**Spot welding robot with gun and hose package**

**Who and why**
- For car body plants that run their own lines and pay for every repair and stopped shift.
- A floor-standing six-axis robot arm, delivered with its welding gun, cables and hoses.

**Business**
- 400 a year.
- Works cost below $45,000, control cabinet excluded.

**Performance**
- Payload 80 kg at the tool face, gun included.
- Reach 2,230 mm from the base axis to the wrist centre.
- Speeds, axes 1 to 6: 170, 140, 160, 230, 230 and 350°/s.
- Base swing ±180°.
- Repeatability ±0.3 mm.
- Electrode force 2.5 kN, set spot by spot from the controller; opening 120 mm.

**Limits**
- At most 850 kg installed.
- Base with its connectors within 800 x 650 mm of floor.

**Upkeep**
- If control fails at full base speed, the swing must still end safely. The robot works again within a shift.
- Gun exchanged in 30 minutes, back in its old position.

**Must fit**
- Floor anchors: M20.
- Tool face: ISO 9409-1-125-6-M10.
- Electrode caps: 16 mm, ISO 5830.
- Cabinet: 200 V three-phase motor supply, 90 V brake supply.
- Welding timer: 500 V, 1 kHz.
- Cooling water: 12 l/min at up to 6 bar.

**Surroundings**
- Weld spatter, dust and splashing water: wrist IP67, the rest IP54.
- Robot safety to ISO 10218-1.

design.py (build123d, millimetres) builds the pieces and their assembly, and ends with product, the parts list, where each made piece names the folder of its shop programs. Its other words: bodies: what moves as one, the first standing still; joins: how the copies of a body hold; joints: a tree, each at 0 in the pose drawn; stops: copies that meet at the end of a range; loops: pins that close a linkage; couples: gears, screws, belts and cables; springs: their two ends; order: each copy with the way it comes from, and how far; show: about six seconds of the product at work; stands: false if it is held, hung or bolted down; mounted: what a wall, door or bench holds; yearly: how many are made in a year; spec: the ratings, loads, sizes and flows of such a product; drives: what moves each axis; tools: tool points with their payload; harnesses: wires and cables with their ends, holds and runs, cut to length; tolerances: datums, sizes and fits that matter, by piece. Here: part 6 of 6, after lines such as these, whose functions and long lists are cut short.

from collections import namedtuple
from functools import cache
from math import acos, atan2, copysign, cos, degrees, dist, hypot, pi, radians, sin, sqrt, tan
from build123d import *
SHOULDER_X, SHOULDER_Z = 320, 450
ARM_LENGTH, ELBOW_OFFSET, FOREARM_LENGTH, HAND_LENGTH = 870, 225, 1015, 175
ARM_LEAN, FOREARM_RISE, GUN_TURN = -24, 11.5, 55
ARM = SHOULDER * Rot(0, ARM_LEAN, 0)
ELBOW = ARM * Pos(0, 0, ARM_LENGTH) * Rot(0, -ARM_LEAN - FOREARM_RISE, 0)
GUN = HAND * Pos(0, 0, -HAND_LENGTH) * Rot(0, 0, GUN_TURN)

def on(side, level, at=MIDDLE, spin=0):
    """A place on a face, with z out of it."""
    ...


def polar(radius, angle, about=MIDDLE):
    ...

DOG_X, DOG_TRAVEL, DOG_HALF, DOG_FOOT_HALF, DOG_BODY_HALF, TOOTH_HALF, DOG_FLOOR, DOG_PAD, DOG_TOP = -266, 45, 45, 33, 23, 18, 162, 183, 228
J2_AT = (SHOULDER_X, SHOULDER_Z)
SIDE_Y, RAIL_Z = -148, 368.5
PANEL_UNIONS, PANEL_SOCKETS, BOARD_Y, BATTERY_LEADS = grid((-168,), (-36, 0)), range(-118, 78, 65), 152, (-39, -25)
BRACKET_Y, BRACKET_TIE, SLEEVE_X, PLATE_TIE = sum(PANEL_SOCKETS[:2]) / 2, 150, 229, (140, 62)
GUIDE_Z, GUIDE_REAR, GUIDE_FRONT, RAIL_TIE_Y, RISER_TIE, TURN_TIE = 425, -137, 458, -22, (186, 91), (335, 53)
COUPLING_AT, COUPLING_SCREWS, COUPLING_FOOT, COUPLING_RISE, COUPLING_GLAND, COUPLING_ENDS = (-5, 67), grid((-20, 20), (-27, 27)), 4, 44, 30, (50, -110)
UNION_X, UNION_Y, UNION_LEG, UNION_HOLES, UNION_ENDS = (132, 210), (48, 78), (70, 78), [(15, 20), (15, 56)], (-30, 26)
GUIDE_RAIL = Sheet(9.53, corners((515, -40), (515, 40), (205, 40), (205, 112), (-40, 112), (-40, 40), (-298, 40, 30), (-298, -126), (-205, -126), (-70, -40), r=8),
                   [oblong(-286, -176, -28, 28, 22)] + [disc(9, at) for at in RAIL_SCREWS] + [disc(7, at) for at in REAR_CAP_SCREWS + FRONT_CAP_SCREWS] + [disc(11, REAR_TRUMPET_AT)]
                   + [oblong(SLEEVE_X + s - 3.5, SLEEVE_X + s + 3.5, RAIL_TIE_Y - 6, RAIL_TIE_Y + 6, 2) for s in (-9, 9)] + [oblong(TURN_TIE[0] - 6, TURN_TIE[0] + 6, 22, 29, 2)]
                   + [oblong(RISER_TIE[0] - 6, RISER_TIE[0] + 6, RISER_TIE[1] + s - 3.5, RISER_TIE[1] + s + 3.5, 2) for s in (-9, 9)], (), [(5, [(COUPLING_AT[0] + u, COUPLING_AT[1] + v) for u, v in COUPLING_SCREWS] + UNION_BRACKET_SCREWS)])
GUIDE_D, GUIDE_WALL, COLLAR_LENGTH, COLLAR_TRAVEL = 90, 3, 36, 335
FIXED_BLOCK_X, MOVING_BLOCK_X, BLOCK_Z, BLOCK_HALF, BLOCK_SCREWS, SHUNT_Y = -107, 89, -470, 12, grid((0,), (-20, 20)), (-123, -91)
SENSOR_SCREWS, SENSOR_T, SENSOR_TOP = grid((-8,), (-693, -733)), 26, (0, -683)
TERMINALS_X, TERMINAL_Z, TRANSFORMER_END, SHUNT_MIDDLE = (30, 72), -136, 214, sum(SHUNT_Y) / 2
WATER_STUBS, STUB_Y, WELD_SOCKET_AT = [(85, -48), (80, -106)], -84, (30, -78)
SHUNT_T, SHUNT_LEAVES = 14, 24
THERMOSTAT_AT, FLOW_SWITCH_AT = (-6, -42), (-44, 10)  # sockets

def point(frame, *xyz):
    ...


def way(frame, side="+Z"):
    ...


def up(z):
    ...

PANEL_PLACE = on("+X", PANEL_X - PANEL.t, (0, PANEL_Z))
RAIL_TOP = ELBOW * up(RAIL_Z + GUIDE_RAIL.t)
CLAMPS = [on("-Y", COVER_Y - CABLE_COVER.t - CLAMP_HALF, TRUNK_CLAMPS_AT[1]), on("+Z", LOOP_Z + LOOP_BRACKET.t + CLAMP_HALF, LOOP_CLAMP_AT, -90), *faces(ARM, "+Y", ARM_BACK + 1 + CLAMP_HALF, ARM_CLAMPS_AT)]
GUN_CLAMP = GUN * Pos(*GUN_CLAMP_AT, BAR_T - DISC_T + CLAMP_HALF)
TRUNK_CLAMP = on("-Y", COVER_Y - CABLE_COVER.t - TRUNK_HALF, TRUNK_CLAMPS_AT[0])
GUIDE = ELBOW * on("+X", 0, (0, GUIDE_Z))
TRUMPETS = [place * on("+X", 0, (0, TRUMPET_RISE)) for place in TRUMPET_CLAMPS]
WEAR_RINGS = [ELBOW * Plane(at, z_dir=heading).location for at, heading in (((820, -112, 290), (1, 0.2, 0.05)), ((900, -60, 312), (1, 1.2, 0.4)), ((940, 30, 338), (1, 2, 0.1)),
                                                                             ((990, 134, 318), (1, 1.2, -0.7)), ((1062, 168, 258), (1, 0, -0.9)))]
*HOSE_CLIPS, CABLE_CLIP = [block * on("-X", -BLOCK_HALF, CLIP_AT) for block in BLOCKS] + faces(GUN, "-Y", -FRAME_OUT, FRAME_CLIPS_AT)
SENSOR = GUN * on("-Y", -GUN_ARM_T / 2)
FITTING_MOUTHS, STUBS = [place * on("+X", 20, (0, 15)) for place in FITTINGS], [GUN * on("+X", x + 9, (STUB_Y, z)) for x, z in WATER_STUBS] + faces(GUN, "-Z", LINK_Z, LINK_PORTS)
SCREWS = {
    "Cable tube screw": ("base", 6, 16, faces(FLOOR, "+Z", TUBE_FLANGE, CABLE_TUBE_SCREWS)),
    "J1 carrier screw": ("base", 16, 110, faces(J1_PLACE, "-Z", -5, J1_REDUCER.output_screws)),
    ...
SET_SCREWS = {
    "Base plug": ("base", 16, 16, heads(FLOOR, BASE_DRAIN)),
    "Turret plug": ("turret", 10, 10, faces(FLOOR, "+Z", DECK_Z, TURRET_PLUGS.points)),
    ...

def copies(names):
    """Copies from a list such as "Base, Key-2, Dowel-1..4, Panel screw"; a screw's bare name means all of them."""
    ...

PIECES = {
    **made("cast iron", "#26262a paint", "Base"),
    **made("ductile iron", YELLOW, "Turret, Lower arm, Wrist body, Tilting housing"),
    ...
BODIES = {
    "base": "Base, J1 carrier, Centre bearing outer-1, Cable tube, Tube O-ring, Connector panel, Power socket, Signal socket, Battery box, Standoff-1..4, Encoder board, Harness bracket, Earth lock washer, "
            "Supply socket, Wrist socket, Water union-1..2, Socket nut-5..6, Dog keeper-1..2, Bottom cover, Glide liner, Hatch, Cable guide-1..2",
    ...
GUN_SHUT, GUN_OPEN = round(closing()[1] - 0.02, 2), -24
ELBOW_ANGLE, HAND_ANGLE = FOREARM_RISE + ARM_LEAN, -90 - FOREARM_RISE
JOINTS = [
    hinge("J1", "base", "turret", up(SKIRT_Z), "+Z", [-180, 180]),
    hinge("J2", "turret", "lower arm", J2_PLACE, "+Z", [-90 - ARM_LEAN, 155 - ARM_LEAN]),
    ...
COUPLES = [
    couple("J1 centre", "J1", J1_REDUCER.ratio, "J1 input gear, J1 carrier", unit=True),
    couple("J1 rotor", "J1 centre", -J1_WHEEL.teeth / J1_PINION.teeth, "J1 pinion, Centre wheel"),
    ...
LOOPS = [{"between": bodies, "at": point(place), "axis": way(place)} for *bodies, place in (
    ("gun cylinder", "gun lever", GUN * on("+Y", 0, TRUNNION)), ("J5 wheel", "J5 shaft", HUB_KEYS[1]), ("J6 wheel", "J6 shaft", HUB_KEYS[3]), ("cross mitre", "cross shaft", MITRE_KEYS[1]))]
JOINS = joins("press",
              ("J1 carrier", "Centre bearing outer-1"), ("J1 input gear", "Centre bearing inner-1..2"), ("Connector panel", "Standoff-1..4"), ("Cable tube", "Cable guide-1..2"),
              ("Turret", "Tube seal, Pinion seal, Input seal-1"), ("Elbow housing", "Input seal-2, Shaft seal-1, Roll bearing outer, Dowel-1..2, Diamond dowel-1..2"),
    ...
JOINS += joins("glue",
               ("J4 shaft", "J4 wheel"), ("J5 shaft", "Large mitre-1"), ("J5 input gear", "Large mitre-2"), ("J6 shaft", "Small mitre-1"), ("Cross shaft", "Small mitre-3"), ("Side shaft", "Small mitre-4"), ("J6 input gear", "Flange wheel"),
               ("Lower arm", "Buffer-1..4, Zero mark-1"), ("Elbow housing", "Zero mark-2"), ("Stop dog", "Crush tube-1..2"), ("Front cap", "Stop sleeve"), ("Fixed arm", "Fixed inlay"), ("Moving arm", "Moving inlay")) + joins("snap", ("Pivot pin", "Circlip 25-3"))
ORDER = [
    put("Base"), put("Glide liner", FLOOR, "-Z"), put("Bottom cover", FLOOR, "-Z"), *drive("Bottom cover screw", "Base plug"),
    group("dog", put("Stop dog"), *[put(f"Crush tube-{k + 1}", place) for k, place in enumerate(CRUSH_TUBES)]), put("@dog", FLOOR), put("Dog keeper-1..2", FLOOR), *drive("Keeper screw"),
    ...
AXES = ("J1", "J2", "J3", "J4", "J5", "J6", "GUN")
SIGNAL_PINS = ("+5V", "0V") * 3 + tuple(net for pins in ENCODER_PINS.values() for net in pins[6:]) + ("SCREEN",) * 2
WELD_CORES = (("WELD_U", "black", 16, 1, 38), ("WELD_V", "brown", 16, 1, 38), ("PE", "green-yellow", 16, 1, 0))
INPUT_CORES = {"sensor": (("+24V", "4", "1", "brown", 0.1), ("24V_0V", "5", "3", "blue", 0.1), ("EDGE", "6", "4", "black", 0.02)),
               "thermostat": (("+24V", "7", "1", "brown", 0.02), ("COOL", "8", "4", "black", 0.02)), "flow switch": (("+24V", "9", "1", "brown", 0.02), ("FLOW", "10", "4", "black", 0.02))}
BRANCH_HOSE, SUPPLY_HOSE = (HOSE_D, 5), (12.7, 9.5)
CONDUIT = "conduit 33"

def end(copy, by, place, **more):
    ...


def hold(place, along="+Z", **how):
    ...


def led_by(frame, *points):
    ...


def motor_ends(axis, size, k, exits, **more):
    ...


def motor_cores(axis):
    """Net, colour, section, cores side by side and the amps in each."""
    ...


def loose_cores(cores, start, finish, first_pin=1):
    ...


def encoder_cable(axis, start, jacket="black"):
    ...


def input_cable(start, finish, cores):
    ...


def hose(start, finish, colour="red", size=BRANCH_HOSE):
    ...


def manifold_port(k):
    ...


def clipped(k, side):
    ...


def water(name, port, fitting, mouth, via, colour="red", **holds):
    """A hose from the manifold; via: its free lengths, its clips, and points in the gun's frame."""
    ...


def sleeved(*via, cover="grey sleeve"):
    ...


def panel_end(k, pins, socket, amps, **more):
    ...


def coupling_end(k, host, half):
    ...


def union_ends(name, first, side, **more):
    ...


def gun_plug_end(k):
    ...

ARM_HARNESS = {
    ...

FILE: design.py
    "holds": {"base": hold(PANEL_PLACE * Pos(BRACKET_Y, 3, BRACKET_TIE), tie="Harness bracket-1"),
              "trunk": hold(TRUNK_CLAMP, "+Y", by="Trunk clamp-1"),
              **{name: hold(CLAMPS[k], "+Y", by=f"Cable clamp-{k + 1}") for k, name in enumerate(("cover", "turret", "arm low", "arm high"))},
              "shoulder": hold(Pos(108, -5, 600), (3, -2, 0)), "elbow": hold(ELBOW * Pos(10, -172, -122), (-4, -1, 0)), "wrist": hold(ELBOW * Pos(74, -174, 150)), "rear": hold(ELBOW * Pos(-105, -40, 212), "+Y"),
              "rail": hold(ELBOW * Pos(SLEEVE_X, RAIL_TIE_Y, RAIL_Z - 14), "-Y", tie="Guide rail-1"),
              "unions": hold(RAIL_TOP * Pos(UNION_X[1] + 5, UNION_LEG[0] - 13, COUPLING_RISE), (-10, 1, 0), tie="Union bracket-1"),
              "upper riser": hold(RAIL_TOP * Pos(UNION_X[1] + 10, UNION_LEG[1] + 13, COUPLING_RISE), (10, -3, 2), tie="Union bracket-1"),
              "turn": hold(RAIL_TOP * Pos(*TURN_TIE, -GUIDE_RAIL.t / 2), "-X", tie="Guide rail-1"),
              "riser": hold(RAIL_TOP * Pos(*RISER_TIE, 13), "+X", tie="Guide rail-1"),
              "strap": hold(ELBOW * Pos(SLEEVE_X, SIDE_Y + 12.5, ELBOW_OFFSET), "-Z", tie="Sleeve strap-1"),
              "plate": hold(ELBOW * Pos(PLATE_TIE[0], SIDE_Y + 11.5, PLATE_TIE[1]), "-X", tie="Socket plate-1")},
    "runs": [["power", 150, "base"], ["wrist power", 185, "base"], ["supply", 150, "base"], ["base flow", 162, "base"], ["base return", 156, "base"], ["earth", 230, "base"], *[[f"{axis} board", 335, "base"] for axis in AXES],
             sleeved("base", 1330, [-90, -105, 76], [10, -145, 52], [130, -90, 34], [160, 30, 32], [95, 135, 32], [-10, 150, 32], [-60, 85, 48], [-20, 20, 105], [0, 0, 175], [0, 0, 390], "trunk"),
             sleeved("trunk", 172, [35, 20, 590], "shoulder", cover="spiral"),
             sleeved("shoulder", 130, "J1 power", cover="sleeve"), ["shoulder", 165, [125, -45, 622], [90, -70, 633], "J1 encoder"],
             sleeved("shoulder", 310, [175, -70, 605], [195, -160, 570], "J2 power", cover="sleeve"), ["shoulder", 385, [210, -80, 610], [240, -210, 570], "J2 encoder"],
             sleeved("trunk", 355, [-28, 26, 582], [-95, 26, 604], [-168, 30, 560], "cover"),
             sleeved("cover", 455, [-198, 60, 365], [-195, 160, 325], [-135, 262, 314], "turret"),
             sleeved("turret", 805, [170, 286, 318], [290, 280, 400], [310, 270, 530], [270, 262, 660], "arm low"),
             sleeved("arm low", 201, "arm high"),
             sleeved("arm high", 980, *led_by(ARM, (35, 262, 700), (40, 285, 870)), *led_by(ELBOW, (40, 295, 200), (55, 240, 355), (120, 130, 396)), "riser"),
             sleeved("riser", 165, *led_by(ELBOW, (232, 80, 378), (232, 40, 354)), "rail"),
             sleeved("arm high", 1040, *led_by(ARM, (35, 275, 700), (40, 315, 870)), *led_by(ELBOW, (45, 325, 210), (75, 265, 365), (140, 140, 410)), "upper riser"),
             sleeved("upper riser", 290, *led_by(ELBOW, (290, 72, 445), (352, 62, 460), (396, 56, 415)), "turn"), sleeved("turn", 134, "unions"),
             sleeved("unions", 205, *led_by(ELBOW, (UNION_X[0], 63, 467)), "coupling"), ["unions", 64, "elbow flow"], ["unions", 66, "elbow return"],
             sleeved("rail", 202, *led_by(ELBOW, (SLEEVE_X, -100, 325)), "strap"),
             sleeved("strap", 235, *led_by(ELBOW, (SLEEVE_X, -133, 120), (205, -133, 72)), "plate"),
             sleeved("strap", 365, *led_by(ELBOW, (232, -115, 110), (215, -60, 30), (170, -40, -5)), "GUN power", cover="sleeve"), ["strap", 310, *led_by(ELBOW, (236, -115, 110), (238, -65, 62), (215, -45, 36)), "GUN encoder"],
             sleeved("plate", 345, *led_by(ELBOW, (106, -122, 25), (108, -120, -50), (78, -140, -106)), "elbow", cover="white ties"),
             sleeved("elbow", 230, *led_by(ELBOW, (-70, -175, -128), (-108, -173, -100)), "J3 power", cover="sleeve"), ["elbow", 205, *led_by(ELBOW, (-45, -205, -118), (-72, -232, -80)), "J3 encoder"],
             sleeved("plate", 170, *led_by(ELBOW, (70, -150, 84)), "J4 power", cover="sleeve"), ["plate", 215, *led_by(ELBOW, (70, -158, 92), (10, -158, 96)), "J4 encoder"],
             sleeved("plate", 155, *led_by(ELBOW, (92, -142, 68), (74, -168, 100)), "wrist", cover="spiral"),
             sleeved("wrist", 150, "J5 power", cover="sleeve"), ["wrist", 270, *led_by(ELBOW, (35, -165, 215), (-25, -158, 205), (-52, -140, 225)), "J5 encoder"],
             sleeved("wrist", 315, *led_by(ELBOW, (45, -170, 208), (-30, -165, 200), (-85, -115, 205)), "rear", cover="spiral"),
             sleeved("rear", 195, *led_by(ELBOW, (-95, 22, 208)), "J6 power", cover="sleeve"), ["rear", 155, *led_by(ELBOW, (-105, 22, 228)), "J6 encoder"]],
    "wires": [["PE", "power.19", "earth.1", "6 mm2 green-yellow"], *loose_cores(WELD_CORES, "supply", "coupling"),
              *(wire for socket, axes in (("power", AXES[:3]), ("wrist power", AXES[3:])) for k, axis in enumerate(axes) for wire in loose_cores(motor_cores(axis), socket, f"{axis} power", 6 * k + 1))],
    "cables": [*(encoder_cable(axis, f"{axis} board") for axis in AXES), *(hose(f"base {use}", f"elbow {use}", colour, SUPPLY_HOSE) for use, colour in (("flow", "grey"), ("return", "black"))),
               input_cable("supply", "coupling", [(net, pin, pin, colour, amps) for cores in INPUT_CORES.values() for net, pin, _, colour, amps in cores])],
}
# Welding current, inputs and water come from the coupling and the unions behind the guide tube
DRESS_PACK = {
    "name": "Dress pack", "after": "Gun clamp-1",

    "ends": {"power": gun_plug_end(1), "signal": gun_plug_end(2), **motor_ends("GUN", "Small", 4, (way(GUN), way(GUN)), fitted_in_place=True),
             "transformer": end("Transformer-1", "M40 4", GUN * on("+X", TRANSFORMER_END + 10, WELD_SOCKET_AT), exit=way(GUN), fitted_in_place=True), "flow": manifold_port(0), "return": manifold_port(4),
             "sensor": end("Sensor-1", "M8 4", SENSOR * on("+Y", SENSOR_TOP[1] + 8, (SENSOR_TOP[0], SENSOR_T / 2))),
             "thermostat": end("Transformer-1", "M8 4", GUN * on("+X", TRANSFORMER_END + 10, THERMOSTAT_AT), keyed="by the length of its branch"),
             "flow switch": end("Manifold-1", "M8 4", GUN * on("+X", TRANSFORMER_END) * on("+Y", -14, FLOW_SWITCH_AT), exit=way(GUN, (1, -1, 0)), keyed="by the length of its branch"),
             "coupling": coupling_end(1, "Coupling socket-1", "Coupling plug-1"), **union_ends("elbow", 3, "+Z")},
    "holds": {"rear": hold(TRUMPETS[0] * up(-30), (0, 2, 5), by="Trumpet-1"), "collar": hold(GUIDE * up(GUIDE_REAR + COLLAR_LENGTH / 2), by="Spring collar-1"), "front": hold(TRUMPETS[1], by="Trumpet-2"),
              "plugs": hold(ELBOW * Pos(122, -255, -58), (-6, -3, 6)), "post": hold(GUN_CLAMP, "+Y", by="Gun clamp-1"), "frame": hold(CABLE_CLIP * Pos(0, 10, 8), "+X", by="Cable clip-1")},
    "runs": [["power", 165, *led_by(ELBOW, (170, -200, -100)), "plugs"], ["signal", 205, *led_by(ELBOW, (210, -200, -85)), "plugs"],
             sleeved("plugs", 728, *led_by(ELBOW, (73, -266, 5), (26, -262, 105), (-7, -235, 228), (-55, -185, 338), (-121, -125, 420)), "rear", cover="ties"),
             sleeved("coupling", 285, *led_by(ELBOW, (-172, 46, 440), (-183, 0, 456), (-200, -70, 450)), "rear", cover="sleeve"),
             ["elbow flow", 478, *led_by(ELBOW, (56, 82, 446), (5, 70, 474), (-120, 0, 484), (-190, -70, 460)), "rear"],
             ["elbow return", 437, *led_by(ELBOW, (22, 56, 474), (-110, 0, 484), (-190, -70, 460)), "rear"],
             sleeved("rear", 950, *led_by(ELBOW, (-350, -92, 435), (-440, -90, 360), (-492, -75, 235), (-440, -50, 148), (-340, -25, 168), (-288, -5, 280), (-252, 0, 375), (-200, 0, 418)), "collar", cover=CONDUIT),
             sleeved("collar", 1665, *led_by(ELBOW, (150, 0, GUIDE_Z), (544, 0, GUIDE_Z), (625, -35, 390), (690, -80, 335), (750, -105, 300)), *[point(place) for place in WEAR_RINGS], point(TRUMPETS[1], 0, 0, -90), "front", cover=CONDUIT),
             sleeved("front", 315, *led_by(GUN, (222, -255, 138), (268, -280, 90), (288, -215, 48)), "post", cover="ties"),
             *[["post", length, *led_by(GUN, *via), name] for name, length, via in (
                 ("flow", 245, [(296, -95, 48), (322, -62, 10), (298, -56, -36)]), ("return", 260, [(296, -80, 48), (322, -40, 10), (298, -32, -36)]),
                 ("thermostat", 245, [(292, -70, 45), (304, -15, 5), (285, -6, -38)]), ("flow switch", 130, [(282, -100, 35)]),
                 ("GUN power", 445, [(305, -30, 45), (365, 70, -25), (393, 92, -110)]), ("GUN encoder", 450, [(315, -45, 45), (405, 45, -25), (448, 68, -125)]),
                 ("frame", 600, [(296, -95, 40), (328, -100, -40), (306, -106, -150), (245, -104, -235), (150, -84, -266)]))],
             sleeved("post", 265, *led_by(GUN, (282, -55, 58), (264, 15, 30)), "transformer", cover="sleeve"),
             ["frame", 398, *led_by(GUN, (-30, -78, -300), (-38, -78, -394), (-22, -45, -531)), "sensor"]],
    "wires": loose_cores(WELD_CORES, "coupling", "transformer"),
    "cables": [{"kind": "6x1.5 torsion robot cable 600 V", "d": 9.5, "from": "power", "to": "GUN power",
                "cores": [[net, str(k + 1), str(k + 1), f"{colour} {section} mm2", amps] for k, (net, colour, section, _, amps) in enumerate(motor_cores("GUN"))]},
               encoder_cable("GUN", "signal", "white"), *(hose(f"elbow {port}", port, "black", SUPPLY_HOSE) for port in ("flow", "return")),
               *(input_cable("coupling", name, cores) for name, cores in INPUT_CORES.items())],
}
HARNESSES = [
    {"name": "Signal", "after": "Harness bracket-1", "ends": {"socket": panel_end(4, 24, "Signal socket-1", 10, keyed="by its size"), "board": {"board": "Encoder board-1", "ref": "J1"}},
     "runs": [{"via": ["socket", 78, "board"], "cover": "twisted"}],
     "wires": [[net, f"socket.{k + 1}", f"board.{k + 1}", "AWG26 " + (("red", "black") if k < 6 else ("white", "blue"))[k % 2], 0.7 if k < 6 else 0.02] for k, net in enumerate(SIGNAL_PINS)]},
    {"name": "Battery", "after": "Harness bracket-1", "ends": {"box": end("Battery box-1", "lead", PANEL_PLACE * Pos(BOARD_Y + BATTERY_LEADS[0], BATTERY_LEADS[1], 8), pitch=3), "board": {"board": "Encoder board-1", "ref": "J9"}},
     "runs": [{"via": ["box", 100, point(PANEL_PLACE, BOARD_Y - 12, -34, 45), "board"], "cover": "twisted"}], "wires": [["BAT", "box.1", "board.1", "AWG22 red", 0.01], ["0V", "box.2", "board.2", "AWG22 black", 0.01]]},
    ARM_HARNESS,
    DRESS_PACK,
    water("Transformer flow", 1, "Straight fitting-1", STUBS[0] * up(24), [245, (280, -85, -62), (240, -115, -55), (170, -92, -48)]),
    water("Transformer return", 5, "Straight fitting-2", STUBS[1] * up(24), [325, (305, -70, -78), (255, -125, -95), (170, -92, -106)], "green"),
    {"name": "Rectifier link", "after": "Sensor screw-2", "ends": {side: end(f"Straight fitting-{k + 1}", "fitting", STUBS[k] * up(24)) for k, side in ((2, "rear"), (3, "front"))},
     "runs": [["rear", 260, *led_by(GUN, (-6, -95, -255), (30, -104, -308), (67, -96, -255)), "front"]], "cables": [hose("rear", "front")]},
    water("Fixed arm flow", 2, "Elbow fitting-1", FITTING_MOUTHS[0], [385, (286, -86, -125), (240, -100, -200), (150, -84, -243), "frame", 340, (-50, -81, -255), (-120, -86, -320), "block", 187],
          frame=clipped(3, -1), block=clipped(1, -1)),
    water("Fixed arm return", 6, "Elbow fitting-2", FITTING_MOUTHS[1], [410, (305, -70, -120), (255, -92, -195), (150, -81, -224), "frame", 480, (-97, -81, -229), (-205, -80, -290), (-190, -76, -380), "block", 215],
          frame=clipped(3, 1), block=clipped(1, 1)),
    water("Moving arm flow", 3, "Elbow fitting-3", FITTING_MOUTHS[2], [500, (284, -80, -140), (250, -96, -225), (160, -90, -300), (118, -90, -400), "block", 205], block=clipped(2, -1)),
    water("Moving arm return", 7, "Elbow fitting-4", FITTING_MOUTHS[3], [560, (312, -62, -128), (275, -106, -220), (175, -82, -310), (122, -74, -400), "block", 232], block=clipped(2, 1)),
]


def pose(reach, height, swing=0, roll=0, turn=0):
    """Joint values that put the wrist centre at that reach and height, with the gun hanging plumb if roll is 0."""
    forearm, span = hypot(FOREARM_LENGTH, ELBOW_OFFSET), dist((reach, height), J2_AT)
    lean = degrees(atan2(reach - SHOULDER_X, height - SHOULDER_Z) - acos((ARM_LENGTH ** 2 + span ** 2 - forearm ** 2) / (2 * ARM_LENGTH * span)))
    elbow = polar(ARM_LENGTH, 90 - lean, J2_AT)
    rise = degrees(atan2(height - elbow[1], reach - elbow[0]) - atan2(ELBOW_OFFSET, FOREARM_LENGTH))
    return {"J1": swing, "J2": round(lean - ARM_LEAN, 1), "J3": round(rise + lean - ELBOW_ANGLE, 1), "J4": roll, "J5": round(FOREARM_RISE - rise, 1), "J6": turn}


# Two spot welds; the controller holds all six axes while the gun shuts and opens
SPOTS = pose(1450, 1420, 25, 0, -15), pose(1650, 1380, -45, 22, 20)
CYCLE = [(SPOTS[0], 0, 1.3), (SPOTS[0], GUN_SHUT, 0.4), (SPOTS[0], -10, 0.4), (pose(1400, 1600, -10), -10, 0.8),
         (SPOTS[1], -10, 1.0), (SPOTS[1], GUN_SHUT, 0.4), (SPOTS[1], 0, 0.4), ({f"J{k}": 0 for k in range(1, 7)}, 0, 1.4)]

product = {
    "name": "Six-axis spot welding robot, 80 kg",
    "yearly": 400,
    "pieces": PIECES,
    "bodies": {body: copies(names) + [copy for name, screw in (SCREWS | SET_SCREWS).items() if screw[0] == body for copy in copies(name)] for body, names in BODIES.items()},
    # The cheeks' pull dowels carry load, so both stay round: the reamer goes through cheek and cradle together before each is driven
    "tolerances": {"together": [["Cradle", "Cheek"]]},
    "joins": JOINS,
    "joints": JOINTS,
    "couples": COUPLES,
    "loops": LOOPS,
    "stops": [{"joint": "gun stroke", "at": GUN_SHUT, "between": copies("Electrode cap-1..2")}, {"joint": "gun stroke", "at": GUN_OPEN, "between": copies("Cylinder rod, Cylinder housing")},
              {"joint": "conduit feed", "at": 0, "between": copies("Spring collar, Rear cap")}, {"joint": "conduit feed", "at": COLLAR_TRAVEL, "between": copies("Spring collar, Stop sleeve")},
              {"joint": "stop dog", "at": -DOG_TRAVEL, "between": copies("Crush tube-1, Base")}, {"joint": "stop dog", "at": DOG_TRAVEL, "between": copies("Crush tube-2, Base")}],
    "springs": [{"copy": "Return spring-1", "from": ["elbow", point(GUIDE, 0, 0, GUIDE_FRONT)], "to": ["conduit collar", point(GUIDE, 0, 0, GUIDE_REAR + COLLAR_LENGTH)]},
                {"copy": "Moving shunt-1", "from": ["gun", point(GUN, TERMINALS_X[1], SHUNT_MIDDLE, TERMINAL_Z - SHUNT_T / 2)], "to": ["gun lever", point(GUN, TERMINALS_X[1], SHUNT_MIDDLE, BLOCK_Z)]}],
    # Rated: the lesser of the reducer's rating and motor torque x ratio x 0.85
    "drives": [
        {"joint": "J1", "by": copies("Main stator-1, Main rotor-1"), "rated": 3100, "peak": 7750, "speed": 170, "brake": True},
        {"joint": "J2", "by": copies("Main stator-2, Main rotor-2"), "rated": 4360, "peak": 10900, "speed": 140, "brake": True},
        {"joint": "J3", "by": copies("Main stator-3, Main rotor-3"), "rated": 3690, "peak": 9200, "speed": 160, "brake": True},
        {"joint": "J4", "by": copies("Small stator-1, Small rotor-1"), "rated": 600, "peak": 1500, "speed": 230, "brake": True},
        {"joint": "J5", "by": copies("Small stator-2, Small rotor-2"), "rated": 420, "peak": 1050, "speed": 230, "brake": True, "with": "J4"},
        {"joint": "J6", "by": copies("Small stator-3, Small rotor-3"), "rated": 245, "peak": 610, "speed": 350, "brake": True, "with": "J4"},
        {"joint": "gun stroke", "by": copies("Small stator-4, Small rotor-4"), "rated": 8500, "peak": 12000, "speed": 330, "brake": True},
    ],
    # The gun is this payload; nothing is carried on top of it
    "tools": [{"on": "Tool flange-1", "at": point(GUN), "payload_kg": 80}],
    "harnesses": HARNESSES,
    "order": ORDER,
    "show": [{"move": arm | {"gun stroke": stroke}, "seconds": seconds} for arm, stroke, seconds in CYCLE],
    "stands": False,
    "mounted": ["Base-1"],
    "spec": {"grams": 710000, "mates": [["Tool flange-1", "PCD 125"]],
             "flows": [{"of": "water", "bar": 6, "in": point(flow, 0, 0, -3), "out": point(back, 0, 0, -3), "bore": 4} for flow, back in (FITTING_MOUTHS[:2], FITTING_MOUTHS[2:])]},
}
